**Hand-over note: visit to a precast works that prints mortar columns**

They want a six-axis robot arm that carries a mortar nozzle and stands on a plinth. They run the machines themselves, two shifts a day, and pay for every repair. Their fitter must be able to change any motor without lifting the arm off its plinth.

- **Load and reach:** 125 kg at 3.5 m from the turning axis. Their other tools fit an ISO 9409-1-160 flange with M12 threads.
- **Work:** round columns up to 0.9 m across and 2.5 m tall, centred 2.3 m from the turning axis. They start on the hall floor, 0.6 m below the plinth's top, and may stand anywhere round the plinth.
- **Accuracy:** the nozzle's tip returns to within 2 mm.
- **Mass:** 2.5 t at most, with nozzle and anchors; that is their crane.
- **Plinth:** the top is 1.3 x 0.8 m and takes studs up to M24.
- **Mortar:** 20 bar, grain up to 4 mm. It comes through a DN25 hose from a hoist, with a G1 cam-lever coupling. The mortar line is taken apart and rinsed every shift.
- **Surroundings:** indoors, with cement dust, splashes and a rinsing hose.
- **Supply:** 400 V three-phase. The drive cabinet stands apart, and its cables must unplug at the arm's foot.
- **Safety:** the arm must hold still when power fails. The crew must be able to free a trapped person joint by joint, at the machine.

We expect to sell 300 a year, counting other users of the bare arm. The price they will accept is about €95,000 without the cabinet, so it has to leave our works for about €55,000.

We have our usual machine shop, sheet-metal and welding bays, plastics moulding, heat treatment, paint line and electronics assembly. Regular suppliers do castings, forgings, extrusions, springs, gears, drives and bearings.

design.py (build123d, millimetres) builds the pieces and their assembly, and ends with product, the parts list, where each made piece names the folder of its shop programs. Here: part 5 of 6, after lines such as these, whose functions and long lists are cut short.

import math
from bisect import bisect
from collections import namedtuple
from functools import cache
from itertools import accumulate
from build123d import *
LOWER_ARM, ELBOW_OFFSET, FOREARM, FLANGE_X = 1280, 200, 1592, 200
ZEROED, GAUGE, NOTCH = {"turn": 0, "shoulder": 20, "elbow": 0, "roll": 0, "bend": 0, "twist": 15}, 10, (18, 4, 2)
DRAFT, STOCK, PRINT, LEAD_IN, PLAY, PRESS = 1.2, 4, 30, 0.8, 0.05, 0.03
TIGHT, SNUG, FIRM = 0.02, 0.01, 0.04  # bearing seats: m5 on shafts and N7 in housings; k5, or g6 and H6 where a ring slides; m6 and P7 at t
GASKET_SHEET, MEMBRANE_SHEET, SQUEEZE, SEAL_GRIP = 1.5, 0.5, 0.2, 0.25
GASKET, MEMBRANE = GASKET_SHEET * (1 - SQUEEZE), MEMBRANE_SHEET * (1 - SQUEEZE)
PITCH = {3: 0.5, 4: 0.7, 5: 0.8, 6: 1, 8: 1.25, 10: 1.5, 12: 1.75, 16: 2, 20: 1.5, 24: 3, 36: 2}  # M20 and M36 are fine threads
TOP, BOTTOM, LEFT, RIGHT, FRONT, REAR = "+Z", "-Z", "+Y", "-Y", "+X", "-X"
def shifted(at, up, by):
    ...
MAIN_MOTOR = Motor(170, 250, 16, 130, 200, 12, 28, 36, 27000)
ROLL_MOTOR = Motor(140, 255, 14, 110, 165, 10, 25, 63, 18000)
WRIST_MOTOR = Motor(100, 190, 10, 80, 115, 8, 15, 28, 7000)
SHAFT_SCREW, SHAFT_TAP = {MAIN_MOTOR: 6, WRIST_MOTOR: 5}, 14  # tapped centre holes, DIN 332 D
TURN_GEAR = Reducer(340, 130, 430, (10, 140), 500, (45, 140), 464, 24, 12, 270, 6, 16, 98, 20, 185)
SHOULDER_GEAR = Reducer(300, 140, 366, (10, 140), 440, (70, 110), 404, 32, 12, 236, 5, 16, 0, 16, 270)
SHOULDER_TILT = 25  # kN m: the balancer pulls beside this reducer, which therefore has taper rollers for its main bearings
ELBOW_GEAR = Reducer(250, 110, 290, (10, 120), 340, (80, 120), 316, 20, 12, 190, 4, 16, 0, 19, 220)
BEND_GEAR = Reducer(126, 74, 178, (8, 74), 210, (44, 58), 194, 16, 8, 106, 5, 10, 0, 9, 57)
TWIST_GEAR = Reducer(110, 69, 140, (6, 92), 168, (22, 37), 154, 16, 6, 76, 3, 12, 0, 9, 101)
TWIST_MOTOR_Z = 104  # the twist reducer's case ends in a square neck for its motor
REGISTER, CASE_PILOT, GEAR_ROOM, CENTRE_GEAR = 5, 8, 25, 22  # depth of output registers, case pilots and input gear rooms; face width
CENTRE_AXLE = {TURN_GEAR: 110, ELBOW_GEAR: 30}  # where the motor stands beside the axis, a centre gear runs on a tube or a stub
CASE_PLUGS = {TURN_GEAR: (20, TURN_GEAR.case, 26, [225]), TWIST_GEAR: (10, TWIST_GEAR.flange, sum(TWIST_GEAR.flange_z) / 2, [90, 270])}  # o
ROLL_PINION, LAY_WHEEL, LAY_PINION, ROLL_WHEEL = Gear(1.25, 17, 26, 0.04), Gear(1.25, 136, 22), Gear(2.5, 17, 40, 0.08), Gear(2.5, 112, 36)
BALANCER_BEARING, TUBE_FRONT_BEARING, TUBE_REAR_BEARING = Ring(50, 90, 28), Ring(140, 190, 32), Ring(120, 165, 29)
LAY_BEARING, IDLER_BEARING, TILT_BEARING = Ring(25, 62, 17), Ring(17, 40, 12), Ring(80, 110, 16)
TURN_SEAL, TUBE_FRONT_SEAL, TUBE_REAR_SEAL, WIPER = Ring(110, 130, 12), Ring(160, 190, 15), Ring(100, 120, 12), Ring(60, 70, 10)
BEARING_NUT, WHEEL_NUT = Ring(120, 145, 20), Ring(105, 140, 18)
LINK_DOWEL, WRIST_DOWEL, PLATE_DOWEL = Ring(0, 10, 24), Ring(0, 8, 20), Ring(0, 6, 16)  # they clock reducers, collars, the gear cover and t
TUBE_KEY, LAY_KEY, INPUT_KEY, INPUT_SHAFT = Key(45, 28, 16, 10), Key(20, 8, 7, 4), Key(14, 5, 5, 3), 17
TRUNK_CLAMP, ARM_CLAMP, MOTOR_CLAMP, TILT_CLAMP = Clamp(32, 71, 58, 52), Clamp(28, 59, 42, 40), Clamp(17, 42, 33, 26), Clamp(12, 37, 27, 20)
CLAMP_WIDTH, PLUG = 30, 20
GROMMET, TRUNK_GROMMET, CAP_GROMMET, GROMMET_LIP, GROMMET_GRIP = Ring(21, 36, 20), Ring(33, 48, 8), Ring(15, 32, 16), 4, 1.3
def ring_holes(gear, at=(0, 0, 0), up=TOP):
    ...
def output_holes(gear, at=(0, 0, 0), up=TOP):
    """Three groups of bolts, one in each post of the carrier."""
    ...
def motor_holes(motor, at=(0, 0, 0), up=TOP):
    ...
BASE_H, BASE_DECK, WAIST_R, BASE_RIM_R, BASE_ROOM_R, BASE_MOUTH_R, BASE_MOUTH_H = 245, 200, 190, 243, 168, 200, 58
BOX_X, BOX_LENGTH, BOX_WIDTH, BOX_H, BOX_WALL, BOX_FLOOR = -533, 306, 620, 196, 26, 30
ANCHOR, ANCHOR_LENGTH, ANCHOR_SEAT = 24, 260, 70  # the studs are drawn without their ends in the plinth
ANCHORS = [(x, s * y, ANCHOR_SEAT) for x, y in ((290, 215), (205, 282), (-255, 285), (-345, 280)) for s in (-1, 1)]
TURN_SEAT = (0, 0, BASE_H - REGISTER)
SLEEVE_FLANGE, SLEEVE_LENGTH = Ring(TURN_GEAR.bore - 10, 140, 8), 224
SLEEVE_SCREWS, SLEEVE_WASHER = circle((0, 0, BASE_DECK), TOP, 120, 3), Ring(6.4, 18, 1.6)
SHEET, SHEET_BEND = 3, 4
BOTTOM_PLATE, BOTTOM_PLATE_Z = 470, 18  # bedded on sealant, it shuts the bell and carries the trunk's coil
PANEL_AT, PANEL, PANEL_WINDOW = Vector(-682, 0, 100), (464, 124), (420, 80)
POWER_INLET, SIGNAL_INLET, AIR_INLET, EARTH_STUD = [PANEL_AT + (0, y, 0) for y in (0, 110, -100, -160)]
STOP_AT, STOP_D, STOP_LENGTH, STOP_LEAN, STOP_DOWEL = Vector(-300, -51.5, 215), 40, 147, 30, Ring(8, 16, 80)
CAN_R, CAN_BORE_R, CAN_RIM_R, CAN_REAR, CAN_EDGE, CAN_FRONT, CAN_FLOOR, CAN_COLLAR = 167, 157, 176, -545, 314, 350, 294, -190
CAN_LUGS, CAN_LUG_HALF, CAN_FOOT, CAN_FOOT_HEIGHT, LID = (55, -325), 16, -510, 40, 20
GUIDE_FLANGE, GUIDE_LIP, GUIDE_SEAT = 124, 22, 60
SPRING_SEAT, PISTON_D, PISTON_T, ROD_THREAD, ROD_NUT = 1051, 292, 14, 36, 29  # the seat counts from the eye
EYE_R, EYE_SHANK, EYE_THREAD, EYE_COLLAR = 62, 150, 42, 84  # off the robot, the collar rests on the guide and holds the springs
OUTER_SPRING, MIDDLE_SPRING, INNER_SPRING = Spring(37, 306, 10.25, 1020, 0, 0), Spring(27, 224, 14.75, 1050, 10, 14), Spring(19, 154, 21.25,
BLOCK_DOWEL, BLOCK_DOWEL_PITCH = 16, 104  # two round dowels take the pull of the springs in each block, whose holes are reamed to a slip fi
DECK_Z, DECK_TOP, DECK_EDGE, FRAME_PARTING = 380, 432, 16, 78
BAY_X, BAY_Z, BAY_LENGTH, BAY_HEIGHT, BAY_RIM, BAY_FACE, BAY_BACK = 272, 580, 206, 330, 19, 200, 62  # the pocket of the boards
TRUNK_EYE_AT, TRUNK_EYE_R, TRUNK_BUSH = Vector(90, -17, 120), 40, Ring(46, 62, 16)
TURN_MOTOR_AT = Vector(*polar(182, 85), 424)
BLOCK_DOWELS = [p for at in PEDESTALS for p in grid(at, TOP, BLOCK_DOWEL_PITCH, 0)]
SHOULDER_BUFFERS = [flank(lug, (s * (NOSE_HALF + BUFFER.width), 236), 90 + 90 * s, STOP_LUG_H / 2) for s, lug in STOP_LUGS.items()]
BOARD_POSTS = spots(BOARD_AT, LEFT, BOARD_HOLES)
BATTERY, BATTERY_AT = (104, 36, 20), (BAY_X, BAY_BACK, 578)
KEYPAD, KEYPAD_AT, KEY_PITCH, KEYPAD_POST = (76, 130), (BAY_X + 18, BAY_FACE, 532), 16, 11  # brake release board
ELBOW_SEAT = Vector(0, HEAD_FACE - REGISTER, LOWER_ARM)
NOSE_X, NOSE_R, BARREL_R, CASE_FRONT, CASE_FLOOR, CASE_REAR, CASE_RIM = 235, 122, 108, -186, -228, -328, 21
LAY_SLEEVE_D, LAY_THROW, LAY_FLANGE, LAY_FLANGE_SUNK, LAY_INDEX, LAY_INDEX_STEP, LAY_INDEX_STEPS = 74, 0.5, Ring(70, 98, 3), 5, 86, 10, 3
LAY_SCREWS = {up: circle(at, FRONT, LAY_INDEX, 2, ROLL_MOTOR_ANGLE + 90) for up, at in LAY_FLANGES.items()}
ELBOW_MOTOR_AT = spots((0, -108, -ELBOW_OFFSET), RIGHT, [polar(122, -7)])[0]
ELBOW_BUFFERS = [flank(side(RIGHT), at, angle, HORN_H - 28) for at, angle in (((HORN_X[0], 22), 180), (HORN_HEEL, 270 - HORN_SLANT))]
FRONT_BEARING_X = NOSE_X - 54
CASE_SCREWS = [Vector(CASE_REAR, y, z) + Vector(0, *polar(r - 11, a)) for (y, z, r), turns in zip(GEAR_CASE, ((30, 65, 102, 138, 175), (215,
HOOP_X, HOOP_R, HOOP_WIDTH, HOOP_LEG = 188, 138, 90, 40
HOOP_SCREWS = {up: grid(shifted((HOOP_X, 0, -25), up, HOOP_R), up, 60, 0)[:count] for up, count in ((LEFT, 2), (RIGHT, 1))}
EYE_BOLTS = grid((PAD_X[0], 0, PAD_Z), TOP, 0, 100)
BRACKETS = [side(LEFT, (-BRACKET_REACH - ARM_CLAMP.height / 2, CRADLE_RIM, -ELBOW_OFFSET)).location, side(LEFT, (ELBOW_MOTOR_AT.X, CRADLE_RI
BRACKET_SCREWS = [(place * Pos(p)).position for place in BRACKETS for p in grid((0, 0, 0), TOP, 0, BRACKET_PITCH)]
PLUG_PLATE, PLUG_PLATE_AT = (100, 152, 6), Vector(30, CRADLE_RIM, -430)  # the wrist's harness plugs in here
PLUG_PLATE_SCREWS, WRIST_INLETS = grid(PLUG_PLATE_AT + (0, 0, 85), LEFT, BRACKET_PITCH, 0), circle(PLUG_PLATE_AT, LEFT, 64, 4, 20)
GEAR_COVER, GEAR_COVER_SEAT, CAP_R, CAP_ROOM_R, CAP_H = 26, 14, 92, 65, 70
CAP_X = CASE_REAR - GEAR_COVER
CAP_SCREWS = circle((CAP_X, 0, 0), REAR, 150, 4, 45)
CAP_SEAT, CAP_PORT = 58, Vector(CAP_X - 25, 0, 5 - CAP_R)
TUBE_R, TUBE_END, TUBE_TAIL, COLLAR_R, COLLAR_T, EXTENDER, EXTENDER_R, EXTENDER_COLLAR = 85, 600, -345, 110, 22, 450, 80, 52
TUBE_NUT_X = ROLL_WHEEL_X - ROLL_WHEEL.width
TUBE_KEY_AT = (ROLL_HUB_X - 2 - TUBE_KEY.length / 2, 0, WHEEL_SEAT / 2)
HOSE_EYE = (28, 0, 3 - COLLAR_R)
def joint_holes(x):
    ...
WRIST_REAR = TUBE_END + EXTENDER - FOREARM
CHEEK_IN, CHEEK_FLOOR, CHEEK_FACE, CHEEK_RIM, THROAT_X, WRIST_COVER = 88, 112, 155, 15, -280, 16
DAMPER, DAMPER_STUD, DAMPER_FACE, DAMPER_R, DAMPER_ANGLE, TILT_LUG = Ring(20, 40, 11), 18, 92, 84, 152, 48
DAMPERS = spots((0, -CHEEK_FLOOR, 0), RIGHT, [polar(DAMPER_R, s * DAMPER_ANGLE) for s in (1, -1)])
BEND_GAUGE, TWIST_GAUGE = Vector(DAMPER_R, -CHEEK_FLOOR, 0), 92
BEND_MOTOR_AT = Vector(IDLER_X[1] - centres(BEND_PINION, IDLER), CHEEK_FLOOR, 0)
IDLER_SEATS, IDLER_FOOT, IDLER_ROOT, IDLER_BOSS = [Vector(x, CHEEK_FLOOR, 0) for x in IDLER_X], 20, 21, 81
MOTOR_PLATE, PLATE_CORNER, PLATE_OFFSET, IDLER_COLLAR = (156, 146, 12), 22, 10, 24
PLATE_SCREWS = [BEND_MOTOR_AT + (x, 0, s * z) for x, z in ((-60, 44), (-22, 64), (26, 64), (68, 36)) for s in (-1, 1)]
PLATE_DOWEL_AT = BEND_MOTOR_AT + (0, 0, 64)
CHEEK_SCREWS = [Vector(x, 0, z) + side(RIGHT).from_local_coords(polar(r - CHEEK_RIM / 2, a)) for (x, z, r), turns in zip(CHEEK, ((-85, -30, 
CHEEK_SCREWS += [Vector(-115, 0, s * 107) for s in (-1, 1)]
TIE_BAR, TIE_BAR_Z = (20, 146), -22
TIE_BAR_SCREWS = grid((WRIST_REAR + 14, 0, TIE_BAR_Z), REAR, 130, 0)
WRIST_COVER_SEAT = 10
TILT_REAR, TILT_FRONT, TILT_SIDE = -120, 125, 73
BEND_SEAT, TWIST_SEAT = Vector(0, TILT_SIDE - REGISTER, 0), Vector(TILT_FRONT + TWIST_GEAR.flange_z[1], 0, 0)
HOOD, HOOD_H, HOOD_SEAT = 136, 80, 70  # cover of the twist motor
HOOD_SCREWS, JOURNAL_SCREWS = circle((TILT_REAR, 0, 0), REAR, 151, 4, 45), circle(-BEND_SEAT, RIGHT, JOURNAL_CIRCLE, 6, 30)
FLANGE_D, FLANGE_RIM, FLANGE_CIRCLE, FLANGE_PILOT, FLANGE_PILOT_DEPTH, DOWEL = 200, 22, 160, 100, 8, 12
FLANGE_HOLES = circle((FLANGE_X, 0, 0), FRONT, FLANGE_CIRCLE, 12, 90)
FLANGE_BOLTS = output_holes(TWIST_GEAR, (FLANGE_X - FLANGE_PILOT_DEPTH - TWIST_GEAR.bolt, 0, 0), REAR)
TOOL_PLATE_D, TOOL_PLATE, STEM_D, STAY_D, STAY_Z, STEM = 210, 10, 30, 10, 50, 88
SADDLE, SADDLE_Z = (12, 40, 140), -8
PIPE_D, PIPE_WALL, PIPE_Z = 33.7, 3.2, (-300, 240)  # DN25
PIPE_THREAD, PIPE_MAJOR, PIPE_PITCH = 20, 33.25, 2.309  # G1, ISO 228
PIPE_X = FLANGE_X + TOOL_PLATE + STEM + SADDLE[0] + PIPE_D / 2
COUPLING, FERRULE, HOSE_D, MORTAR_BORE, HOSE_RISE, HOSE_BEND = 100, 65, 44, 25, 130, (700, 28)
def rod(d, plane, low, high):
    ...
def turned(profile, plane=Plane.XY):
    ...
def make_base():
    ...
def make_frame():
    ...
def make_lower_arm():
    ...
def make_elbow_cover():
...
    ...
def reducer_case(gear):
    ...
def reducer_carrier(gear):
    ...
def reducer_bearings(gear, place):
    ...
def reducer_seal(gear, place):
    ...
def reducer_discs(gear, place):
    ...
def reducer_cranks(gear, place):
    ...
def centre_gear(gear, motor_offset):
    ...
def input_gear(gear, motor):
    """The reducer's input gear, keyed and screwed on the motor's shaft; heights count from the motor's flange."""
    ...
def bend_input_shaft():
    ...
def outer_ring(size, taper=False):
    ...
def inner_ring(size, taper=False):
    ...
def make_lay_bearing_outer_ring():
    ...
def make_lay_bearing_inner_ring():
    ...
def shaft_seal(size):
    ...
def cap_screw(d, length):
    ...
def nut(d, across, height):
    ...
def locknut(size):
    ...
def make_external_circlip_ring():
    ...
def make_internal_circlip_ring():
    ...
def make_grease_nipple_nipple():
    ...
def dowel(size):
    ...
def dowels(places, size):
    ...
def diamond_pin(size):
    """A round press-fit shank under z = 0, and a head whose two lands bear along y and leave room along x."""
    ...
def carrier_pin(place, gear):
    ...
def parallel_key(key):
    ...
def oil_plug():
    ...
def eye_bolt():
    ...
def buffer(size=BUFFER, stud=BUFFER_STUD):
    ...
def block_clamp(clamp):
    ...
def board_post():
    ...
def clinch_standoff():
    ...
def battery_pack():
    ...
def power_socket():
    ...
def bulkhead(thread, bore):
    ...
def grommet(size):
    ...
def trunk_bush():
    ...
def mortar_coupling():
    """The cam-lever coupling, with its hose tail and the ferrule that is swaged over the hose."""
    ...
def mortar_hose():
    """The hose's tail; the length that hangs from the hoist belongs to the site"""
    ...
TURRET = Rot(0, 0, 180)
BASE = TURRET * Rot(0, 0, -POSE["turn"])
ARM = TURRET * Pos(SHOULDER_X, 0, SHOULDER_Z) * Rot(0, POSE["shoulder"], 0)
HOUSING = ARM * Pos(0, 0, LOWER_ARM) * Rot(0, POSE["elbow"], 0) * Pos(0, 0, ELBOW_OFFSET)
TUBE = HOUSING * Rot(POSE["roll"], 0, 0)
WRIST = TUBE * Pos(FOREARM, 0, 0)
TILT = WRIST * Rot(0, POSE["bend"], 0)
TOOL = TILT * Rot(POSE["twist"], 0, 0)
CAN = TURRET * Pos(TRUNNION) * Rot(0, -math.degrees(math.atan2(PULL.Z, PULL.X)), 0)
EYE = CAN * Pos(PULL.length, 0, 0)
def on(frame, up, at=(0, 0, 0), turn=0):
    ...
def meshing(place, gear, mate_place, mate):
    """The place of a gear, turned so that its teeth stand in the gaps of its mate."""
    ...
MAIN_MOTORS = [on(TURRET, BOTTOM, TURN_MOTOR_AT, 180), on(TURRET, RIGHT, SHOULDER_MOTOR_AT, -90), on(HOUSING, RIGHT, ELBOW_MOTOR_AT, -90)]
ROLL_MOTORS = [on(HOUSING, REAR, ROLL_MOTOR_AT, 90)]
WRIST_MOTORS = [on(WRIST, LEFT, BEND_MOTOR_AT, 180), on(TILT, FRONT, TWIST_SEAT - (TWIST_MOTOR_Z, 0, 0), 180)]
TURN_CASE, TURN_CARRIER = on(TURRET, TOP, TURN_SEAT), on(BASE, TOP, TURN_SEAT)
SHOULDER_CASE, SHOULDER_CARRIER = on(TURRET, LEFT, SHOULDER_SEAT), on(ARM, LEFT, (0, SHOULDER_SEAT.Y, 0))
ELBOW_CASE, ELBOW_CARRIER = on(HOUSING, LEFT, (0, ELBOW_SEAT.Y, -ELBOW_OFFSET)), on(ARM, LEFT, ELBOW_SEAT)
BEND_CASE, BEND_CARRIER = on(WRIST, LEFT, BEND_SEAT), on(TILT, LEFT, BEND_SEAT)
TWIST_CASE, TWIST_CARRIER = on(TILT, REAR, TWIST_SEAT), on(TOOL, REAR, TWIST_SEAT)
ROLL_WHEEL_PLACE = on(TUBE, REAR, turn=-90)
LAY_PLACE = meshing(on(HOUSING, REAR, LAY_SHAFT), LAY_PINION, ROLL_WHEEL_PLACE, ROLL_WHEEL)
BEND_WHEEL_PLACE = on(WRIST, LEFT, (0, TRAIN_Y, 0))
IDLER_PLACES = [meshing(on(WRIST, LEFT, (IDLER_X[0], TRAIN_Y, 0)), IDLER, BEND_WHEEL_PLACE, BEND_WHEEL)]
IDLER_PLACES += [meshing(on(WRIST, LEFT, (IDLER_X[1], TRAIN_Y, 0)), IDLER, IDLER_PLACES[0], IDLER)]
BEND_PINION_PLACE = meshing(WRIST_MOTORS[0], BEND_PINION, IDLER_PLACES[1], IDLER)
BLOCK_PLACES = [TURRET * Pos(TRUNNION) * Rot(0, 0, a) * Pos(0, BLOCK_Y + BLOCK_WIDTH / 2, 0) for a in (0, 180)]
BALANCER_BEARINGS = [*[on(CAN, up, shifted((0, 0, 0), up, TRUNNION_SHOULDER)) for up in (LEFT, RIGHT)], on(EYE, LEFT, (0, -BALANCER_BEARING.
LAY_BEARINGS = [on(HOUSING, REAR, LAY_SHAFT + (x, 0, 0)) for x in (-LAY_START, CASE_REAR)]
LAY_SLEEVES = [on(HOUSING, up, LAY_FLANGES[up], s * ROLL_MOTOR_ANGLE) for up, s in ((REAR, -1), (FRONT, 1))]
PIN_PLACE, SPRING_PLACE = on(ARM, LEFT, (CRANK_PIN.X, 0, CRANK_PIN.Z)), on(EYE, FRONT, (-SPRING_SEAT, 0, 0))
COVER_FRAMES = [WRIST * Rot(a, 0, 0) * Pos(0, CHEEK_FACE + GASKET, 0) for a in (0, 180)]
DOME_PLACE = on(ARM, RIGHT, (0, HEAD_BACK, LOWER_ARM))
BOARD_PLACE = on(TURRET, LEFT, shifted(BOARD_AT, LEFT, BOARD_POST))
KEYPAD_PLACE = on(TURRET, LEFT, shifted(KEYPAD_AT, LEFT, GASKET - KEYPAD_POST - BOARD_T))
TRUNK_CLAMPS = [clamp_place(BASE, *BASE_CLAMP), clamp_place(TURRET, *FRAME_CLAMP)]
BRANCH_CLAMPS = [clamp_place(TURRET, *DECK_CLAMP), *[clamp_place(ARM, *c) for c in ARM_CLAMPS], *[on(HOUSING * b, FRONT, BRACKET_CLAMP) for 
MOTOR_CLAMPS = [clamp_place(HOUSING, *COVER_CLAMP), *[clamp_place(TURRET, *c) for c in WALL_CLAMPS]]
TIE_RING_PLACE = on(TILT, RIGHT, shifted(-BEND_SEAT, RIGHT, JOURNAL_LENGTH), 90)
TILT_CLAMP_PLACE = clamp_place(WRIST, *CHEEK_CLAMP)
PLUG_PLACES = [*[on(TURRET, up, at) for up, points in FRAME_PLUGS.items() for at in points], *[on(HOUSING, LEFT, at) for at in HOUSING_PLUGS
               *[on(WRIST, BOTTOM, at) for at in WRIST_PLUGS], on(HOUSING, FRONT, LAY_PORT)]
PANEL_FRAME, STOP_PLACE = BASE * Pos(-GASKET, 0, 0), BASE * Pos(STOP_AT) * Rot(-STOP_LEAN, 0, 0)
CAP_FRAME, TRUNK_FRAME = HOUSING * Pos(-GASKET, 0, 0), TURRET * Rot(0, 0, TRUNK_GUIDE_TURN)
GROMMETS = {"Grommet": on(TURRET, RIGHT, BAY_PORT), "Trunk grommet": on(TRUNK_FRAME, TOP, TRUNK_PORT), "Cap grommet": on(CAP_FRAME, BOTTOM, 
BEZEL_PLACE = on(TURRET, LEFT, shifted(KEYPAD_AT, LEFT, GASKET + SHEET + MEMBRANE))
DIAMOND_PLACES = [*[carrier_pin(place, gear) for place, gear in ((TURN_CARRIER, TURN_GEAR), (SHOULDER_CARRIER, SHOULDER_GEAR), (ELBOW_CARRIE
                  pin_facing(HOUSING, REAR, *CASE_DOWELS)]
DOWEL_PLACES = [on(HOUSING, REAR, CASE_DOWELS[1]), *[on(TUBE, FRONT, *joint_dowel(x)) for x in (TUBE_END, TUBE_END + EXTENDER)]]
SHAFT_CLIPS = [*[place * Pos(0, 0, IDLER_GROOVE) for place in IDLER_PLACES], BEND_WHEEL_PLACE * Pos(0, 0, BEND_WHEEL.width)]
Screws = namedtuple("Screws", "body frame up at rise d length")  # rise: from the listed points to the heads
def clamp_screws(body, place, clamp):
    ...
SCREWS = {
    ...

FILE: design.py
    "Roll motor screw": Screws("arm housing", ROLL_MOTORS[0], BOTTOM, motor_holes(ROLL_MOTOR), ROLL_MOTOR.flange, 10, 30),
    "Front sleeve screw": Screws("arm housing", HOUSING, REAR, LAY_SCREWS[REAR], LAY_FLANGE.width, 4, 12),
    "Rear sleeve screw": Screws("arm housing", HOUSING, FRONT, LAY_SCREWS[FRONT], LAY_FLANGE.width, 4, 12),
    "Gear cover screw": Screws("arm housing", HOUSING, REAR, CASE_SCREWS, GEAR_COVER_SEAT, 8, 30),
    "Cap screw": Screws("arm housing", CAP_FRAME, REAR, CAP_SCREWS, CAP_SEAT, 6, 70),
    "Bracket screw": Screws("arm housing", HOUSING, LEFT, BRACKET_SCREWS[:2], BRACKET_SHEET, 8, 20),
    "Hose bracket screw": Screws("arm housing", HOUSING, LEFT, BRACKET_SCREWS[2:], BRACKET_SHEET, 8, 20),
    "Left hoop screw": Screws("arm housing", HOUSING, LEFT, HOOP_SCREWS[LEFT], SHEET, 8, 16),
    "Right hoop screw": Screws("arm housing", HOUSING, RIGHT, HOOP_SCREWS[RIGHT], SHEET, 8, 16),
    "Elbow clamp screw": clamp_screws("arm housing", BRANCH_CLAMPS[3], ARM_CLAMP),
    "Hose clamp screw": clamp_screws("arm housing", BRANCH_CLAMPS[4], ARM_CLAMP),
    "Horn clamp screw": clamp_screws("arm housing", BRANCH_CLAMPS[5], ARM_CLAMP),
    "Plug plate screw": Screws("arm housing", HOUSING, LEFT, PLUG_PLATE_SCREWS, PLUG_PLATE[2], 8, 20),
    "Cover clamp screw": clamp_screws("arm housing", MOTOR_CLAMPS[0], MOTOR_CLAMP),
    "Collar screw": Screws("forearm", TUBE, REAR, joint_holes(TUBE_END), COLLAR_T, 12, 40),
    "Wrist screw": Screws("forearm", WRIST, REAR, joint_holes(WRIST_REAR), COLLAR_T, 12, 40),
    "Tie bar screw": Screws("forearm", WRIST, REAR, TIE_BAR_SCREWS, SHEET, 5, 12),
    "Bend ring screw": Screws("forearm", WRIST, LEFT, ring_holes(BEND_GEAR, BEND_SEAT, LEFT), BEND_GEAR.flange_z[1], 8, 25),
    "Bend motor screw": Screws("forearm", WRIST_MOTORS[0], BOTTOM, motor_holes(WRIST_MOTOR), WRIST_MOTOR.flange, 8, 20),
    "Motor plate screw": Screws("forearm", WRIST, LEFT, PLATE_SCREWS, MOTOR_PLATE[2], 6, 20),
    "Left cover screw": Screws("forearm", COVER_FRAMES[0], LEFT, CHEEK_SCREWS, WRIST_COVER_SEAT, 6, 20),
    "Right cover screw": Screws("forearm", COVER_FRAMES[1], LEFT, CHEEK_SCREWS, WRIST_COVER_SEAT, 6, 20),
    "Cheek clamp screw": clamp_screws("forearm", TILT_CLAMP_PLACE, TILT_CLAMP),
    "Bend bolt": Screws("tilt housing", TILT, LEFT, output_holes(BEND_GEAR, BEND_SEAT, LEFT), bolt_seat(BEND_GEAR), BEND_GEAR.bolt, 80),
    "Journal screw": Screws("tilt housing", TILT, RIGHT, JOURNAL_SCREWS, JOURNAL_LENGTH + SHEET, 6, 65),
    "Twist ring screw": Screws("tilt housing", TILT, FRONT, ring_holes(TWIST_GEAR, TWIST_SEAT, FRONT), -TWIST_GEAR.flange_z[0], 6, 25),
    "Twist motor screw": Screws("tilt housing", WRIST_MOTORS[1], BOTTOM, motor_holes(WRIST_MOTOR), WRIST_MOTOR.flange, 8, 25),
    "Hood screw": Screws("tilt housing", TILT, REAR, HOOD_SCREWS, GASKET + HOOD_SEAT, 5, 80),
    "Flange bolt": Screws("flange", TOOL, FRONT, FLANGE_BOLTS, 0, TWIST_GEAR.bolt, 40),
    "Tool screw": Screws("flange", TOOL, FRONT, FLANGE_HOLES[1::2], TOOL_PLATE, 12, 30),
}


def screws(name):
    s = SCREWS[name]
    return [on(s.frame, s.up, shifted(at, s.up, s.rise)) * cap_screw(s.d, s.length) for at in s.at]


if __name__ == "__main__":
    bearing_block, cable_bracket, wrist_cover, idler, idler_pin = make_bearing_block(), make_cable_bracket(), make_wrist_cover(), make_idler(), make_idler_pin()
    turn_offset, elbow_offset = math.hypot(TURN_MOTOR_AT.X, TURN_MOTOR_AT.Y), math.hypot(ELBOW_MOTOR_AT.X, ELBOW_MOTOR_AT.Z + ELBOW_OFFSET)
    squeezed, wrist_gasket, button = Pos(0, 0, (GASKET - GASKET_SHEET) / 2), make_wrist_gasket(), make_button()
    bore_circlip, shaft_circlip, lay_sleeve = make_internal_circlip_ring(), make_external_circlip_ring(), make_lay_sleeve()
    lay_outer_ring, lay_inner_ring = make_lay_bearing_outer_ring(), make_lay_bearing_inner_ring()
    coupling_z = PIPE_Z[1] - PIPE_THREAD
    assembly = Compound(children=[
        BASE * make_base(),  # Base-1
        *[BASE * Pos(x, y, ANCHOR_LENGTH) * rod(ANCHOR, Plane.XY, -ANCHOR_LENGTH, 0) for x, y, _ in ANCHORS],  # Anchor stud
        *[BASE * Pos(*at) * annulus(25, 44, 0, 4) for at in ANCHORS],  # Anchor washer
        *[BASE * Pos(shifted(at, TOP, 4)) * nut(ANCHOR, 36, 21.5) for at in ANCHORS],  # Anchor nut
        BASE * Pos(0, 0, BASE_DECK) * make_cable_sleeve(),  # Cable sleeve-1
        *[on(BASE, BOTTOM, shifted(at, BOTTOM, SLEEVE_FLANGE.width)) * annulus(*SLEEVE_WASHER[:2], 0, SLEEVE_WASHER.width) for at in SLEEVE_SCREWS],  # Sleeve washer
        BASE * Pos(0, 0, BOTTOM_PLATE_Z - SHEET) * make_bottom_plate(),  # Bottom plate-1
        BASE * Pos(0, 0, BOX_H) * squeezed * make_box_gasket(),  # Box gasket-1
        BASE * Pos(0, 0, BOX_H + GASKET) * make_box_lid(),  # Box lid-1
        on(BASE, REAR, PANEL_AT) * squeezed * make_panel_gasket(),  # Panel gasket-1
        on(PANEL_FRAME, REAR, PANEL_AT) * make_connector_panel(),  # Connector panel-1
        on(PANEL_FRAME, REAR, shifted(POWER_INLET, REAR, SHEET)) * power_socket(),  # Power socket-1
        *[on(PANEL_FRAME, FRONT, at) * nut(4, 7, 3.2) for at in POWER_SCREWS],  # Socket nut
        on(PANEL_FRAME, REAR, shifted(SIGNAL_INLET, REAR, SHEET)) * bulkhead(SIGNAL_THREAD, 19),  # Signal socket-1
        on(PANEL_FRAME, FRONT, SIGNAL_INLET) * nut(SIGNAL_THREAD, 30, 3.5),  # Signal socket nut-1
        on(PANEL_FRAME, REAR, shifted(AIR_INLET, REAR, SHEET)) * bulkhead(AIR_THREAD, 8),  # Air bulkhead-1
        on(PANEL_FRAME, FRONT, AIR_INLET) * nut(AIR_THREAD, 19, 2.8),  # Air bulkhead nut-1
        on(PANEL_FRAME, FRONT, EARTH_STUD) * nut(6, 10, 5.2),  # Earth nut-1
        STOP_PLACE * make_stop_pin(),  # Stop pin-1
        on(BASE, REAR, shifted(STOP_AT, FRONT, STOP_DOWEL.width / 2)) * (dowel(STOP_DOWEL._replace(outer=STOP_DOWEL.outer + TIGHT)) - rod(STOP_DOWEL.bore, Plane.XY, STOP_DOWEL.width - 16, STOP_DOWEL.width)),  # Stop dowel-1
        *dowels(DOWEL_PLACES, LINK_DOWEL),  # Link dowel
        *[place * diamond_pin(LINK_DOWEL) for place in DIAMOND_PLACES],  # Diamond pin
        *[carrier_pin(place, gear) * diamond_pin(WRIST_DOWEL) for place, gear in ((BEND_CARRIER, BEND_GEAR), (TWIST_CARRIER, TWIST_GEAR))],  # Wrist dowel
        TURN_CARRIER * reducer_carrier(TURN_GEAR),  # Turn reducer carrier-1
        *reducer_discs(TURN_GEAR, TURN_CARRIER),  # Turn reducer disc
        *reducer_cranks(TURN_GEAR, TURN_CARRIER),  # Turn reducer planet
        TURN_CASE * reducer_case(TURN_GEAR),  # Turn reducer case-1
        *reducer_bearings(TURN_GEAR, TURN_CASE),  # Turn reducer bearing
        reducer_seal(TURN_GEAR, TURN_CASE),  # Turn reducer seal-1
        *case_plugs(TURN_GEAR, TURN_CASE),  # Turn reducer plug
        TURN_CASE * o_ring(case_gland(TURN_GEAR)),  # Turn case O-ring-1
        on(TURRET, TOP, TURN_SEAT) * centre_gear(TURN_GEAR, turn_offset),  # Turn reducer centre gear-1
        MAIN_MOTORS[0] * input_gear(TURN_GEAR, MAIN_MOTOR),  # Turn reducer input gear-1
        on(TURRET, BOTTOM, (0, 0, DECK_Z + GEAR_ROOM + TURN_SEAL.width)) * shaft_seal(TURN_SEAL),  # Turn seal-1
        TURRET * make_frame(),  # Frame-1
        TURRET * make_motor_guard(),  # Motor guard-1
        on(TURRET, LEFT, (BAY_X, BAY_FACE, BAY_Z)) * squeezed * make_cover_gasket(),  # Cover gasket-1
        on(TURRET, LEFT, (BAY_X, BAY_LID_Y, BAY_Z)) * make_board_cover(),  # Board cover-1
        on(TURRET, LEFT, shifted(KEYPAD_AT, LEFT, GASKET + SHEET)) * make_key_membrane(),  # Key membrane-1
        BEZEL_PLACE * make_button_guard(),  # Button guard-1
        *[BEZEL_PLACE * Pos(0, v, MEMBRANE_SHEET - MEMBRANE) * button for v in KEYS],  # Button
        KEYPAD_PLACE * make_brake_board(),  # Brake board-1
        *[on(TURRET, RIGHT, shifted(at, LEFT, GASKET + SHEET)) * clinch_standoff() for at in KEYPAD_POSTS],  # Clinch standoff
        BOARD_PLACE * make_measurement_board(),  # Measurement board-1
        *[on(TURRET, LEFT, at) * board_post() for at in BOARD_POSTS],  # Board post
        on(TURRET, LEFT, BATTERY_AT) * battery_pack(),  # Battery-1
        GROMMETS["Grommet"] * grommet(GROMMET),  # Grommet-1
        TRUNK_FRAME * make_sleeve_cap(),  # Sleeve cap-1
        TRUNK_FRAME * TRUNK_GUIDE_FACE.location * make_trunk_guide(),  # Trunk guide-1
        on(TRUNK_FRAME, LEFT, TRUNK_EYE_AT) * trunk_bush(),  # Trunk bush-1
        GROMMETS["Trunk grommet"] * grommet(TRUNK_GROMMET),  # Trunk grommet-1
        SHOULDER_CASE * reducer_case(SHOULDER_GEAR),  # Shoulder reducer case-1
        *reducer_bearings(SHOULDER_GEAR, SHOULDER_CASE),  # Shoulder reducer bearing
        reducer_seal(SHOULDER_GEAR, SHOULDER_CASE),  # Shoulder reducer seal-1
        SHOULDER_CASE * o_ring(case_gland(SHOULDER_GEAR)),  # Shoulder case O-ring-1
        SHOULDER_CARRIER * reducer_carrier(SHOULDER_GEAR),  # Shoulder reducer carrier-1
        SHOULDER_CARRIER * o_ring(carrier_gland(SHOULDER_GEAR)),  # Shoulder output O-ring-1
        *reducer_discs(SHOULDER_GEAR, SHOULDER_CARRIER),  # Shoulder reducer disc
        *reducer_cranks(SHOULDER_GEAR, SHOULDER_CARRIER),  # Shoulder reducer planet
        MAIN_MOTORS[1] * input_gear(SHOULDER_GEAR, MAIN_MOTOR),  # Shoulder reducer input gear-1
        *[frame * place * buffer() for frame, places in ((TURRET, SHOULDER_BUFFERS), (HOUSING, ELBOW_BUFFERS)) for place in places],  # Buffer
        ARM * make_lower_arm(),  # Lower arm-1
        DOME_PLACE * make_elbow_cover(),  # Elbow cover-1
        PIN_PLACE * make_crank_pin(),  # Crank pin-1
        PIN_PLACE * make_pin_spacer(),  # Pin spacer-1
        *[on(TURRET, TOP, shifted(at, BOTTOM, BLOCK_DOWEL)) * rod(BLOCK_DOWEL, Plane.XY, 0, 2 * BLOCK_DOWEL) for at in BLOCK_DOWELS],  # Block dowel
        *[place * bearing_block for place in BLOCK_PLACES],  # Bearing block
        *[place * outer_ring(BALANCER_BEARING) for place in BALANCER_BEARINGS],  # Balancer bearing outer ring
        *[place * inner_ring(BALANCER_BEARING) for place in BALANCER_BEARINGS],  # Balancer bearing inner ring
        CAN * make_balancer_housing(),  # Balancer housing-1
        on(CAN, REAR, (CAN_REAR, 0, 0)) * make_balancer_lid(),  # Balancer lid-1
        on(CAN, REAR, (CAN_REAR - LID, 0, 0)) * (oil_plug() - rod(4, Plane.XY, -14, 0)),  # Breather-1
        on(CAN, FRONT, (CAN_FRONT, 0, 0)) * make_rod_guide(),  # Rod guide-1
        on(CAN, FRONT, (CAN_FRONT + GUIDE_LIP - WIPER.width - 1, 0, 0)) * shaft_seal(WIPER._replace(bore=ROD_D)),  # Wiper-1
        on(on(CAN, FRONT, (CAN_FRONT, 0, 0)), LEFT, NIPPLE_AT) * make_grease_nipple_nipple(),  # Grease nipple-1
        SPRING_PLACE * make_outer_spring(),  # Outer spring-1
        SPRING_PLACE * Pos(0, 0, MIDDLE_SPRING.step) * make_middle_spring(),  # Middle spring-1
        SPRING_PLACE * Pos(0, 0, INNER_SPRING.step) * make_inner_spring(),  # Inner spring-1
        SPRING_PLACE * Pos(0, 0, MIDDLE_SPRING.step) * make_spring_guide(),  # Spring guide-1
        SPRING_PLACE * make_piston(),  # Piston-1

        SPRING_PLACE * Pos(0, 0, NUT_SEAT - ROD_NUT) * nut(ROD_THREAD, 55, ROD_NUT),  # Piston nut-1
        on(EYE, FRONT, (-EYE_SHANK, 0, 0)) * make_pull_rod(),  # Pull rod-1
        EYE * make_rod_eye(),  # Rod eye-1
        ELBOW_CARRIER * reducer_carrier(ELBOW_GEAR),  # Elbow reducer carrier-1
        *reducer_discs(ELBOW_GEAR, ELBOW_CARRIER),  # Elbow reducer disc
        *reducer_cranks(ELBOW_GEAR, ELBOW_CARRIER),  # Elbow reducer planet
        ELBOW_CASE * reducer_case(ELBOW_GEAR),  # Elbow reducer case-1
        *reducer_bearings(ELBOW_GEAR, ELBOW_CASE),  # Elbow reducer bearing
        reducer_seal(ELBOW_GEAR, ELBOW_CASE),  # Elbow reducer seal-1
        ELBOW_CASE * o_ring(case_gland(ELBOW_GEAR)),  # Elbow case O-ring-1
        on(ARM, LEFT, ELBOW_SEAT) * centre_gear(ELBOW_GEAR, elbow_offset),  # Elbow reducer centre gear-1
        MAIN_MOTORS[2] * input_gear(ELBOW_GEAR, MAIN_MOTOR),  # Elbow reducer input gear-1
        HOUSING * make_arm_housing(),  # Arm housing-1
        HOUSING * make_gear_cover(),  # Gear cover-1
        on(HOUSING, REAR, (CAP_X, 0, 0)) * squeezed * make_cap_gasket(),  # Cap gasket-1
        CAP_FRAME * make_rear_cap(),  # Rear cap-1
        GROMMETS["Cap grommet"] * grommet(CAP_GROMMET),  # Cap grommet-1
        HOUSING * Pos(HOOP_X, 0, 0) * make_hose_hoop(),  # Hose hoop-1
        *[HOUSING * place * cable_bracket for place in BRACKETS],  # Cable bracket
        on(HOUSING, LEFT, PLUG_PLATE_AT) * make_plug_plate(),  # Plug plate-1
        *[on(HOUSING, RIGHT, at) * bulkhead(SIGNAL_THREAD, 19) for at in WRIST_INLETS[:2]],  # Wrist power socket
        *[on(HOUSING, RIGHT, at) * bulkhead(SIGNAL_THREAD, 19) for at in WRIST_INLETS[2:]],  # Wrist signal socket
        *[on(HOUSING, LEFT, shifted(at, LEFT, PLUG_PLATE[2])) * nut(SIGNAL_THREAD, 30, 3.5) for at in WRIST_INLETS],  # Wrist socket nut
        *[on(HOUSING, TOP, at) * eye_bolt() for at in EYE_BOLTS],  # Eye bolt
        on(TUBE * Pos(TUBE_END, 0, 0), BOTTOM, HOSE_EYE) * eye_bolt(),  # Eye bolt-3
        *[place * lay_sleeve for place in LAY_SLEEVES],  # Lay sleeve
        LAY_PLACE * make_lay_shaft(),  # Lay shaft-1
        LAY_PLACE * make_lay_wheel(),  # Lay wheel-1
        on(LAY_PLACE, FRONT, LAY_KEY_AT, 90) * parallel_key(LAY_KEY),  # Lay key-1
        *[place * lay_outer_ring for place in LAY_BEARINGS],  # Lay bearing outer ring
        *[place * lay_inner_ring for place in LAY_BEARINGS],  # Lay bearing inner ring
        TUBE * make_forearm_tube(),  # Forearm tube-1
        ROLL_WHEEL_PLACE * make_roll_wheel(),  # Roll wheel-1
        on(TUBE, TOP, TUBE_KEY_AT) * parallel_key(TUBE_KEY),  # Tube key-1
        on(TUBE, REAR, (CASE_FLOOR, 0, 0)) * locknut(BEARING_NUT),  # Tube nut-1
        on(TUBE, REAR, (TUBE_NUT_X, 0, 0)) * locknut(WHEEL_NUT),  # Wheel nut-1
        on(HOUSING, FRONT, (FRONT_BEARING_X, 0, 0)) * outer_ring(TUBE_FRONT_BEARING, True),  # Front bearing outer ring-1
        on(HOUSING, FRONT, (FRONT_BEARING_X, 0, 0)) * inner_ring(TUBE_FRONT_BEARING, True),  # Front bearing inner ring-1
        on(HOUSING, REAR, (CASE_FLOOR + TUBE_REAR_BEARING.width, 0, 0)) * outer_ring(TUBE_REAR_BEARING, True),  # Rear bearing outer ring-1
        on(HOUSING, REAR, (CASE_FLOOR + TUBE_REAR_BEARING.width, 0, 0)) * inner_ring(TUBE_REAR_BEARING, True),  # Rear bearing inner ring-1
        on(HOUSING, REAR, (NOSE_X - 2, 0, 0)) * shaft_seal(TUBE_FRONT_SEAL),  # Front seal-1
        on(HOUSING, FRONT, (CASE_REAR - TUBE_REAR_SEAL.width - 1, 0, 0)) * shaft_seal(TUBE_REAR_SEAL),  # Rear seal-1
        TUBE * Pos(TUBE_END, 0, 0) * make_extender(),  # Extender-1
        WRIST * make_wrist_housing(),  # Wrist housing-1
        *[on(place, LEFT, (0, -GASKET, 0)) * squeezed * wrist_gasket for place in COVER_FRAMES],  # Wrist gasket
        *[place * wrist_cover for place in COVER_FRAMES],  # Wrist cover
        on(WRIST, REAR, (TIE_BAR_SCREWS[0].X, 0, TIE_BAR_Z), -90) * make_tie_bar(),  # Tie bar-1
        on(WRIST, LEFT, BEND_MOTOR_AT) * make_motor_plate(),  # Motor plate-1
        *dowels([on(WRIST, LEFT, PLATE_DOWEL_AT)], PLATE_DOWEL),  # Plate dowel
        *[on(WRIST, LEFT, at) * idler_pin for at in IDLER_SEATS],  # Idler pin
        *[place * idler for place in IDLER_PLACES],  # Idler
        *[place * Pos(0, 0, IDLER_LIP) * outer_ring(IDLER_BEARING) for place in IDLER_PLACES],  # Idler bearing outer ring
        *[place * Pos(0, 0, IDLER_LIP) * inner_ring(IDLER_BEARING) for place in IDLER_PLACES],  # Idler bearing inner ring
        *[place * bore_circlip for place in SHAFT_CLIPS[:2]],  # Bore circlip
        *[place * shaft_circlip for place in SHAFT_CLIPS],  # Shaft circlip
        *[on(WRIST, LEFT, shifted(at, LEFT, CHEEK_FLOOR - DAMPER_FACE)) * buffer(DAMPER, DAMPER_STUD) for at in DAMPERS],  # Damper
        on(WRIST, RIGHT, BEND_GAUGE) * turned(stepped([(GAUGE + SEAL_GRIP, -8), (GAUGE + 6, 0), (0, 2)])),  # Gauge plug-1
        BEND_WHEEL_PLACE * make_bend_wheel(),  # Bend wheel-1
        BEND_WHEEL_PLACE * bend_input_shaft(),  # Bend reducer input gear-1
        BEND_CASE * reducer_case(BEND_GEAR),  # Bend reducer case-1
        *reducer_bearings(BEND_GEAR, BEND_CASE),  # Bend reducer bearing
        reducer_seal(BEND_GEAR, BEND_CASE),  # Bend reducer seal-1
        BEND_CASE * o_ring(case_gland(BEND_GEAR)),  # Bend case O-ring-1
        BEND_CARRIER * reducer_carrier(BEND_GEAR),  # Bend reducer carrier-1
        BEND_CARRIER * o_ring(carrier_gland(BEND_GEAR)),  # Bend output O-ring-1
        *reducer_discs(BEND_GEAR, BEND_CARRIER),  # Bend reducer disc
        *reducer_cranks(BEND_GEAR, BEND_CARRIER),  # Bend reducer planet
        TILT * make_tilt_housing(),  # Tilt housing-1
        on(TILT, REAR, (TILT_REAR, 0, 0)) * squeezed * make_hood_gasket(),  # Hood gasket-1
        TILT * Pos(-GASKET, 0, 0) * make_motor_hood(),  # Motor hood-1
        on(TILT, RIGHT, -BEND_SEAT) * make_tilt_journal(),  # Tilt journal-1
        TIE_RING_PLACE * make_tie_ring(),  # Tie ring-1
        on(WRIST, LEFT, (0, -CHEEK_FLOOR, 0)) * outer_ring(TILT_BEARING),  # Tilt bearing outer ring-1
        on(WRIST, LEFT, (0, -CHEEK_FLOOR, 0)) * inner_ring(TILT_BEARING),  # Tilt bearing inner ring-1
        TWIST_CASE * reducer_case(TWIST_GEAR),  # Twist reducer case-1
        *reducer_bearings(TWIST_GEAR, TWIST_CASE),  # Twist reducer bearing
        reducer_seal(TWIST_GEAR, TWIST_CASE),  # Twist reducer seal-1
        *case_plugs(TWIST_GEAR, TWIST_CASE),  # Twist reducer plug
        TWIST_CASE * o_ring(case_gland(TWIST_GEAR)),  # Twist case O-ring-1
        TWIST_CARRIER * reducer_carrier(TWIST_GEAR),  # Twist reducer carrier-1
        *reducer_discs(TWIST_GEAR, TWIST_CARRIER),  # Twist reducer disc
        *reducer_cranks(TWIST_GEAR, TWIST_CARRIER),  # Twist reducer planet
        WRIST_MOTORS[1] * input_gear(TWIST_GEAR, WRIST_MOTOR),  # Twist reducer input gear-1
        TOOL * make_tool_flange(),  # Tool flange-1
        on(TOOL, FRONT, FLANGE_HOLES[0] - (11, 0, 0)) * rod(DOWEL, Plane.XY, 0, 20),  # Tool dowel-1
        TOOL * make_tool_plate(),  # Tool plate-1
        on(TOOL, FRONT, (FLANGE_X + TOOL_PLATE, 0, 0)) * make_stem(),  # Stem-1
        on(TOOL, FRONT, (FLANGE_X + TOOL_PLATE, 0, STAY_Z)) * make_stay(),  # Stay-1
        TOOL * Pos(PIPE_X - (PIPE_D + SADDLE[0]) / 2, 0, SADDLE_Z) * make_saddle(),  # Saddle-1
        TOOL * Pos(PIPE_X, 0, 0) * make_nozzle_pipe(),  # Nozzle pipe-1
        TOOL * Pos(PIPE_X, 0, coupling_z) * mortar_coupling(),  # Mortar coupling-1
        TOOL * Pos(PIPE_X, 0, coupling_z + COUPLING) * mortar_hose(),  # Mortar hose-1
        *[place * motor_housing(MAIN_MOTOR) for place in MAIN_MOTORS],  # Main motor housing
        *[place * motor_stator(MAIN_MOTOR) for place in MAIN_MOTORS],  # Main motor stator
        *motor_bearings(MAIN_MOTOR, MAIN_MOTORS),  # Main motor bearing
        *[place * motor_brake(MAIN_MOTOR) for place in MAIN_MOTORS],  # Main motor brake
        *[place * motor_resolver(MAIN_MOTOR) for place in MAIN_MOTORS],  # Main motor resolver
        *[place * motor_cover(MAIN_MOTOR) for place in MAIN_MOTORS],  # Main motor cover
        *[place * motor_sockets(MAIN_MOTOR) for place in MAIN_MOTORS],  # Main motor sockets
        *[place * motor_seal(MAIN_MOTOR) for place in MAIN_MOTORS],  # Main motor seal
        *[place * motor_o_ring(MAIN_MOTOR) for place in MAIN_MOTORS],  # Main motor O-ring
        *[place * motor_housing(ROLL_MOTOR) for place in ROLL_MOTORS],  # Roll motor housing
        *[place * motor_stator(ROLL_MOTOR) for place in ROLL_MOTORS],  # Roll motor stator
        *motor_bearings(ROLL_MOTOR, ROLL_MOTORS),  # Roll motor bearing
        *[place * motor_brake(ROLL_MOTOR) for place in ROLL_MOTORS],  # Roll motor brake
        *[place * motor_resolver(ROLL_MOTOR) for place in ROLL_MOTORS],  # Roll motor resolver
        *[place * motor_cover(ROLL_MOTOR) for place in ROLL_MOTORS],  # Roll motor cover
        *[place * motor_sockets(ROLL_MOTOR) for place in ROLL_MOTORS],  # Roll motor sockets
        *[place * motor_seal(ROLL_MOTOR) for place in ROLL_MOTORS],  # Roll motor seal
        *[place * motor_o_ring(ROLL_MOTOR) for place in ROLL_MOTORS],  # Roll motor O-ring
        *[place * motor_housing(WRIST_MOTOR) for place in WRIST_MOTORS],  # Wrist motor housing
        *[place * motor_stator(WRIST_MOTOR) for place in WRIST_MOTORS],  # Wrist motor stator
        *motor_bearings(WRIST_MOTOR, WRIST_MOTORS),  # Wrist motor bearing
        *[place * motor_brake(WRIST_MOTOR) for place in WRIST_MOTORS],  # Wrist motor brake
        *[place * motor_resolver(WRIST_MOTOR) for place in WRIST_MOTORS],  # Wrist motor resolver
        *[place * motor_cover(WRIST_MOTOR) for place in WRIST_MOTORS],  # Wrist motor cover
        *[place * motor_sockets(WRIST_MOTOR) for place in WRIST_MOTORS],  # Wrist motor sockets
        *[place * motor_seal(WRIST_MOTOR) for place in WRIST_MOTORS],  # Wrist motor seal
        *[place * motor_o_ring(WRIST_MOTOR) for place in WRIST_MOTORS],  # Wrist motor O-ring
        *[place * motor_rotor(MAIN_MOTOR) for place in MAIN_MOTORS],  # Main motor rotor
        meshing(ROLL_MOTORS[0], ROLL_PINION, LAY_PLACE, LAY_WHEEL) * motor_rotor(ROLL_MOTOR, ROLL_PINION, ROLL_MOTOR.stub - ROLL_PINION.width),  # Roll motor rotor-1
        BEND_PINION_PLACE * motor_rotor(WRIST_MOTOR),  # Bend motor rotor-1
        BEND_PINION_PLACE * make_bend_pinion(),  # Bend pinion-1
        BEND_PINION_PLACE * Pos(0, 0, PINION_SEAT) * annulus(*PINION_WASHER[:2], 0, PINION_WASHER.width),  # Pinion washer-1
        WRIST_MOTORS[1] * motor_rotor(WRIST_MOTOR),  # Twist motor rotor-1
        *[place * oil_plug() for place in PLUG_PLACES],  # Oil plug
        *[place * block_clamp(TRUNK_CLAMP) for place in TRUNK_CLAMPS],  # Trunk clamp
        *[place * block_clamp(ARM_CLAMP) for place in BRANCH_CLAMPS],  # Branch clamp
        *[place * block_clamp(MOTOR_CLAMP) for place in MOTOR_CLAMPS],  # Motor cable clamp
        TILT_CLAMP_PLACE * block_clamp(TILT_CLAMP),  # Cheek clamp-1
        *screws("Turn pinion screw"),  # Turn pinion screw
        *screws("Shoulder pinion screw"),  # Shoulder pinion screw
        *screws("Elbow pinion screw"),  # Elbow pinion screw
        *screws("Bend pinion screw"),  # Bend pinion screw
        *screws("Twist pinion screw"),  # Twist pinion screw
        *screws("Base bolt"),  # Base bolt
        *screws("Sleeve screw"),  # Sleeve screw
        *screws("Bottom plate screw"),  # Bottom plate screw
        *screws("Box screw"),  # Box screw
        *screws("Panel screw"),  # Panel screw
        *screws("Socket screw"),  # Socket screw
        *screws("Earth screw"),  # Earth screw
        *screws("Base clamp screw"),  # Base clamp screw
        *screws("Turn ring screw"),  # Turn ring screw
        *screws("Trunk guide screw"),  # Trunk guide screw
        *screws("Turn motor screw"),  # Turn motor screw
        *screws("Shoulder ring screw"),  # Shoulder ring screw
        *screws("Shoulder motor screw"),  # Shoulder motor screw
        *screws("Block screw"),  # Block screw
        *screws("Guard screw"),  # Guard screw
        *screws("Board cover screw"),  # Board cover screw
        *screws("Board screw"),  # Board screw
        *screws("Battery screw"),  # Battery screw
        *screws("Brake board screw"),  # Brake board screw
        *screws("Button guard screw"),  # Button guard screw
        *screws("Frame clamp screw"),  # Frame clamp screw
        *screws("Upper wall clamp screw"),  # Upper wall clamp screw
        *screws("Lower wall clamp screw"),  # Lower wall clamp screw
        *screws("Deck clamp screw"),  # Deck clamp screw
        *screws("Lid screw"),  # Lid screw
        *screws("Guide screw"),  # Guide screw
        *screws("Shoulder bolt"),  # Shoulder bolt
        *screws("Pin screw"),  # Pin screw
        *screws("Elbow bolt"),  # Elbow bolt
        *screws("Elbow cover screw"),  # Elbow cover screw
        *screws("Lower clamp screw"),  # Lower clamp screw
        *screws("Upper clamp screw"),  # Upper clamp screw
        *screws("Elbow ring screw"),  # Elbow ring screw
        *screws("Elbow motor screw"),  # Elbow motor screw
        *screws("Roll motor screw"),  # Roll motor screw
        *screws("Front sleeve screw"),  # Front sleeve screw
        *screws("Rear sleeve screw"),  # Rear sleeve screw
        *screws("Gear cover screw"),  # Gear cover screw
        *screws("Cap screw"),  # Cap screw
        *screws("Bracket screw"),  # Bracket screw
        *screws("Hose bracket screw"),  # Hose bracket screw
        *screws("Left hoop screw"),  # Left hoop screw
        *screws("Right hoop screw"),  # Right hoop screw
        *screws("Elbow clamp screw"),  # Elbow clamp screw
        *screws("Hose clamp screw"),  # Hose clamp screw
        *screws("Horn clamp screw"),  # Horn clamp screw
        *screws("Plug plate screw"),  # Plug plate screw
        *screws("Cover clamp screw"),  # Cover clamp screw
        *screws("Collar screw"),  # Collar screw
        *screws("Wrist screw"),  # Wrist screw
        *screws("Tie bar screw"),  # Tie bar screw
        *screws("Bend ring screw"),  # Bend ring screw
        *screws("Bend motor screw"),  # Bend motor screw
        *screws("Motor plate screw"),  # Motor plate screw
        *screws("Left cover screw"),  # Left cover screw
        *screws("Right cover screw"),  # Right cover screw
        *screws("Cheek clamp screw"),  # Cheek clamp screw
        *screws("Bend bolt"),  # Bend bolt
        *screws("Journal screw"),  # Journal screw
        *screws("Twist ring screw"),  # Twist ring screw
        *screws("Twist motor screw"),  # Twist motor screw
        *screws("Hood screw"),  # Hood screw
        *screws("Flange bolt"),  # Flange bolt
        *screws("Tool screw"),  # Tool screw
    ])

    ORANGE, BLACK = "#d63a12 paint", "black paint"
    IRON, ALLOY, GEAR_STEEL, SHEET_STEEL, STEEL = "ductile iron", "aluminium A356", "case-hardening steel 16MnCr5", "steel DC01", "mild steel S235"
    made = [(IRON, ORANGE, "Base, Frame, Lower arm, Arm housing, Forearm tube, Extender, Wrist housing, Tilt housing, Balancer housing, Bearing block"), (IRON, "blackened steel", "Piston"),
            (ALLOY, ORANGE, "Elbow cover, Gear cover, Rear cap, Wrist cover, Motor hood"),
            (GEAR_STEEL, "hardened steel", "Lay shaft, Lay wheel, Roll wheel, Bend pinion, Idler, Bend wheel"),
            ("alloy steel 42CrMo4", "chrome", "Pull rod"), ("alloy steel 42CrMo4", "blackened steel", "Crank pin, Rod eye, Tool flange, Stop pin"),
            ("steel C45", "blackened steel", "Pin spacer, Lay sleeve, Idler pin, Tilt journal"),
            ("alloy steel 42CrMo4", BLACK, "Outer spring, Middle spring, Inner spring"), ("phosphor bronze", "bronze", "Rod guide"), ("acetal (POM)", "black plastic", "Cable sleeve, Button"),
            ("structural steel S355", ORANGE, "Balancer lid"), ("structural steel S355", BLACK, "Motor guard"),
            (STEEL, BLACK, "Cable bracket, Plug plate"), (STEEL, "zinc steel", "Sleeve cap, Trunk guide"), (STEEL, "blackened steel", "Motor plate, Spring guide"), (STEEL, "#6d7072 paint", "Tool plate, Stem, Stay, Saddle, Nozzle pipe"),
            (SHEET_STEEL, ORANGE, "Board cover"), (SHEET_STEEL, "zinc steel", "Hose hoop, Tie bar, Tie ring, Connector panel, Box lid, Bottom plate"),
            ("rubber NBR", "black rubber", "Cover gasket, Cap gasket, Wrist gasket, Hood gasket, Box gasket, Panel gasket, Key membrane"), ("ABS", "black plastic", "Button guard"), ("FR4", "green plastic", "Measurement board, Brake board")]
    pieces = {name: {"folder": name.lower().replace(" ", "_"), "material": material, "finish": finish} for material, finish, names in made for name in names.split(", ")}

    def buy(name, sold_as, material, finish, grams, threads=()):
        pieces[name] = {"bought": sold_as, "material": material, "finish": finish, "grams": round(grams), **({"threads": list(threads)} if threads else {})}

    def thread(d, low, high, male=False, at=(0, 0, 0), pitch=None):
        return {"male": male, "d": d, "pitch": pitch or PITCH[d], "from": list(Vector(at) + (0, 0, low)), "to": list(Vector(at) + (0, 0, high))}

    def buy_o_ring(name, gland):
        d, _, cord, face = gland
        buy(f"{name} O-ring", f"O-ring {int(d - cord if face else d - 2 * cord)} x {cord}, FKM", "rubber FKM", "black rubber", d * cord ** 2 / 200)

    for size, motor, rating, rotors in (("Main", MAIN_MOTOR, "6 kW, 28 N m up to 2000 rpm, 4200 rpm at most, 80 N m peak, 18 A, holding 60 N m", ["Main"]),
                                        ("Roll", ROLL_MOTOR, "3 kW, 21 N m, 55 N m peak, 7 A, with pinion", ["Roll"]),
                                        ("Wrist", WRIST_MOTOR, "2 kW, 7.5 N m, 21 N m peak, 5 A, keyed shaft", ["Bend", "Twist"])):
        sold_as = f"AC servomotor 400 V, flange {motor.side}, {rating}, oil-tight shaft seal, resolver, thermistor and 24 V spring brake"
        for part, material, finish, share in (("housing", ALLOY, ORANGE, 0.22), ("stator", "copper", "copper", 0.37), ("bearing", "bearing steel 100Cr6", "ground steel", 0.01),
                                              ("brake", "steel C45", "blackened steel", 0.13), ("resolver", "copper", "brass", 0.01), ("cover", ALLOY, ORANGE, 0.03), ("sockets", "PA6", "black plastic", 0.01)):
            buy(f"{size} motor {part}", sold_as, material, finish, motor.grams * share)
        buy(f"{size} motor seal", sold_as, "rubber FKM", "black rubber", motor.shaft / 4)
        for rotor in rotors:
            tapped = [thread(SHAFT_SCREW[motor], motor.stub, motor.stub - SHAFT_TAP)] if motor in SHAFT_SCREW else ()
            buy(f"{rotor} motor rotor", sold_as, GEAR_STEEL, "ground steel", motor.grams * 0.21, tapped)
        buy_o_ring(f"{size} motor", motor_gland(motor))

    for joint, gear, torque, kilograms in (("Turn", TURN_GEAR, 4900, 170), ("Shoulder", SHOULDER_GEAR, 7000, 112), ("Elbow", ELBOW_GEAR, 4900, 60), ("Bend", BEND_GEAR, 1100, 13), ("Twist", TWIST_GEAR, 600, 9.5)):
        main_bearings = f"taper roller main bearings for a tilting moment of {SHOULDER_TILT} kNm," if gear is SHOULDER_GEAR else "main bearings"
        sold_as = f"{'hollow ' * bool(gear.bore)}two-stage cycloidal reducer {gear.flange}, {gear.ratio}:1, {torque} N m, with {main_bearings} and lip seal"
        case_threads = {SHOULDER_GEAR: [thread(12, *gear.flange_z[::-1], at=p) for p in ring_holes(gear)],
                        TWIST_GEAR: [thread(8, TWIST_MOTOR_Z, TWIST_MOTOR_Z - 18, at=p) for p in motor_holes(WRIST_MOTOR)]}.get(gear, ())
        carrier_threads = () if gear in (SHOULDER_GEAR, BEND_GEAR) else [thread(gear.bolt, 0, gear.bolt * 2.25, at=p) for p in output_holes(gear)]
        buy(f"{joint} reducer case", sold_as, "alloy steel 42CrMo4", "blackened steel" if gear is TWIST_GEAR else ORANGE, kilograms * 370, case_threads)
        buy(f"{joint} reducer carrier", sold_as, "alloy steel 42CrMo4", "ground steel", kilograms * (335 if gear in CENTRE_AXLE else 395), carrier_threads)
        for part, material, share in (("bearing", "bearing steel 100Cr6", 24), ("disc", "bearing steel 100Cr6", 70), ("planet", GEAR_STEEL, 11)):
            buy(f"{joint} reducer {part}", sold_as, material, "ground steel", kilograms * share)
        buy(f"{joint} reducer seal", sold_as, "rubber FKM", "black rubber", kilograms * 1.5)
        buy(f"{joint} reducer input gear", sold_as, GEAR_STEEL, "blackened steel", 390 if gear is SHOULDER_GEAR else 190 if gear in CENTRE_AXLE else 110)
        buy_o_ring(f"{joint} case", case_gland(gear))
        if not carrier_threads:
            buy_o_ring(f"{joint} output", carrier_gland(gear))
        if gear in CASE_PLUGS:
            buy(f"{joint} reducer plug", sold_as, STEEL, "blackened steel", CASE_PLUGS[gear][0] ** 2 / 24)
        if gear in CENTRE_AXLE:
            buy(f"{joint} reducer centre gear", sold_as, GEAR_STEEL, "blackened steel", kilograms * 65)

    for name, kind, size, grams in (("Balancer", "sealed spherical roller bearing BS2-2210-2RS", BALANCER_BEARING, 700), ("Front", "taper roller bearing 32928", TUBE_FRONT_BEARING, 2550),
                                    ("Rear", "taper roller bearing 32924", TUBE_REAR_BEARING, 1800), ("Lay", "spherical roller bearing 21305 C3, rated 41 kN dynamic and static", LAY_BEARING, 280),
                                    ("Idler", "ball bearing 6203 C3", IDLER_BEARING, 65), ("Tilt", "sealed ball bearing 61916-2RS C3", TILT_BEARING, 400)):
        for ring, share in (("outer", 0.4), ("inner", 0.6)):
            buy(f"{name} bearing {ring} ring", "{}, {} x {} x {}".format(kind, *size), "bearing steel 100Cr6", "ground steel", grams * share)
    for name, size in (("Turn", TURN_SEAL), ("Front", TUBE_FRONT_SEAL), ("Rear", TUBE_REAR_SEAL)):
        buy(f"{name} seal", "rotary shaft seal {} x {} x {}, type A, FKM".format(*size), "rubber FKM", "black rubber", size.bore)
    for name, clamp in (("Trunk", TRUNK_CLAMP), ("Branch", ARM_CLAMP), ("Motor cable", MOTOR_CLAMP), ("Cheek", TILT_CLAMP)):
        buy(f"{name} clamp", f"two-part block cable clamp DIN 3015, bore {clamp.bore}", "PP", "black plastic", clamp.length)
    for name, key, grams in (("Tube", TUBE_KEY, 137), ("Lay", LAY_KEY, 8)):
        buy(f"{name} key", f"parallel key DIN 6885 A {key.width} x {key.height} x {key.length}", "steel C45", "ground steel", grams)
    buy("Pinion washer", "large plain washer {} x {} x {}, ISO 7094".format(*PINION_WASHER), STEEL, "zinc steel", 4)
    buy("Sleeve washer", "large plain washer 6.4 x 18 x 1.6, ISO 7093", STEEL, "zinc steel", 3)
    for name, kind, size, grams in (("Tube", "KML24", BEARING_NUT, 780), ("Wheel", "KM21", WHEEL_NUT, 845)):
        buy(f"{name} nut", f"slotted locknut {kind}, M{size.bore}x2, with locking insert", "steel C45", "blackened steel", grams, [thread(size.bore, 0, size.width, pitch=2)])
    buy("Shaft circlip", "shaft circlip DIN 471 17 x 1, groove 16.2 x 1.1", "spring steel", "blackened steel", 1)
    buy("Bore circlip", "bore circlip DIN 472 40 x 1.75, groove 42.5 x 1.85", "spring steel", "blackened steel", 5)
    for name in ("Shaft", "Bore"):
        pieces[f"{name} circlip"]["flexible"] = True
    buy("Wiper", "metal-cased rod wiper seal {} x {} x {}, NBR".format(*WIPER), "rubber NBR", "black rubber", 15)
    buy("Grease nipple", "grease nipple M6, DIN 71412 A, straight", STEEL, "zinc steel", 3, [thread(6, 0, -5.5, True)])
    buy("Stop dowel", f"pull dowel ISO 8735 {STOP_DOWEL.outer} x {STOP_DOWEL.width}", "bearing steel 100Cr6", "ground steel", 120)
    for name, size, grams in (("Diamond pin", LINK_DOWEL, 12), ("Wrist dowel", WRIST_DOWEL, 7)):
        buy(name, f"hardened diamond locating pin, shank {size.outer} p6, head {size.outer - PLAY}, {size.width} long", "bearing steel 100Cr6", "ground steel", grams)
    buy("Piston nut", "hexagon nut ISO 8673 M36x2, class 10", "steel C45", "blackened steel", 370, [thread(ROD_THREAD, 0, ROD_NUT)])
    buy("Oil plug", "screw plug DIN908 M20x1.5 with captive seal", STEEL, ORANGE, 42, [thread(PLUG, 0, -14, True)])
    buy("Breather", "breather plug M20x1.5 with filter", STEEL, "zinc steel", 40, [thread(PLUG, 0, -14, True)])
    buy("Eye bolt", "eye bolt DIN580 M10", STEEL, "zinc steel", 110, [thread(10, 0, -17, True)])
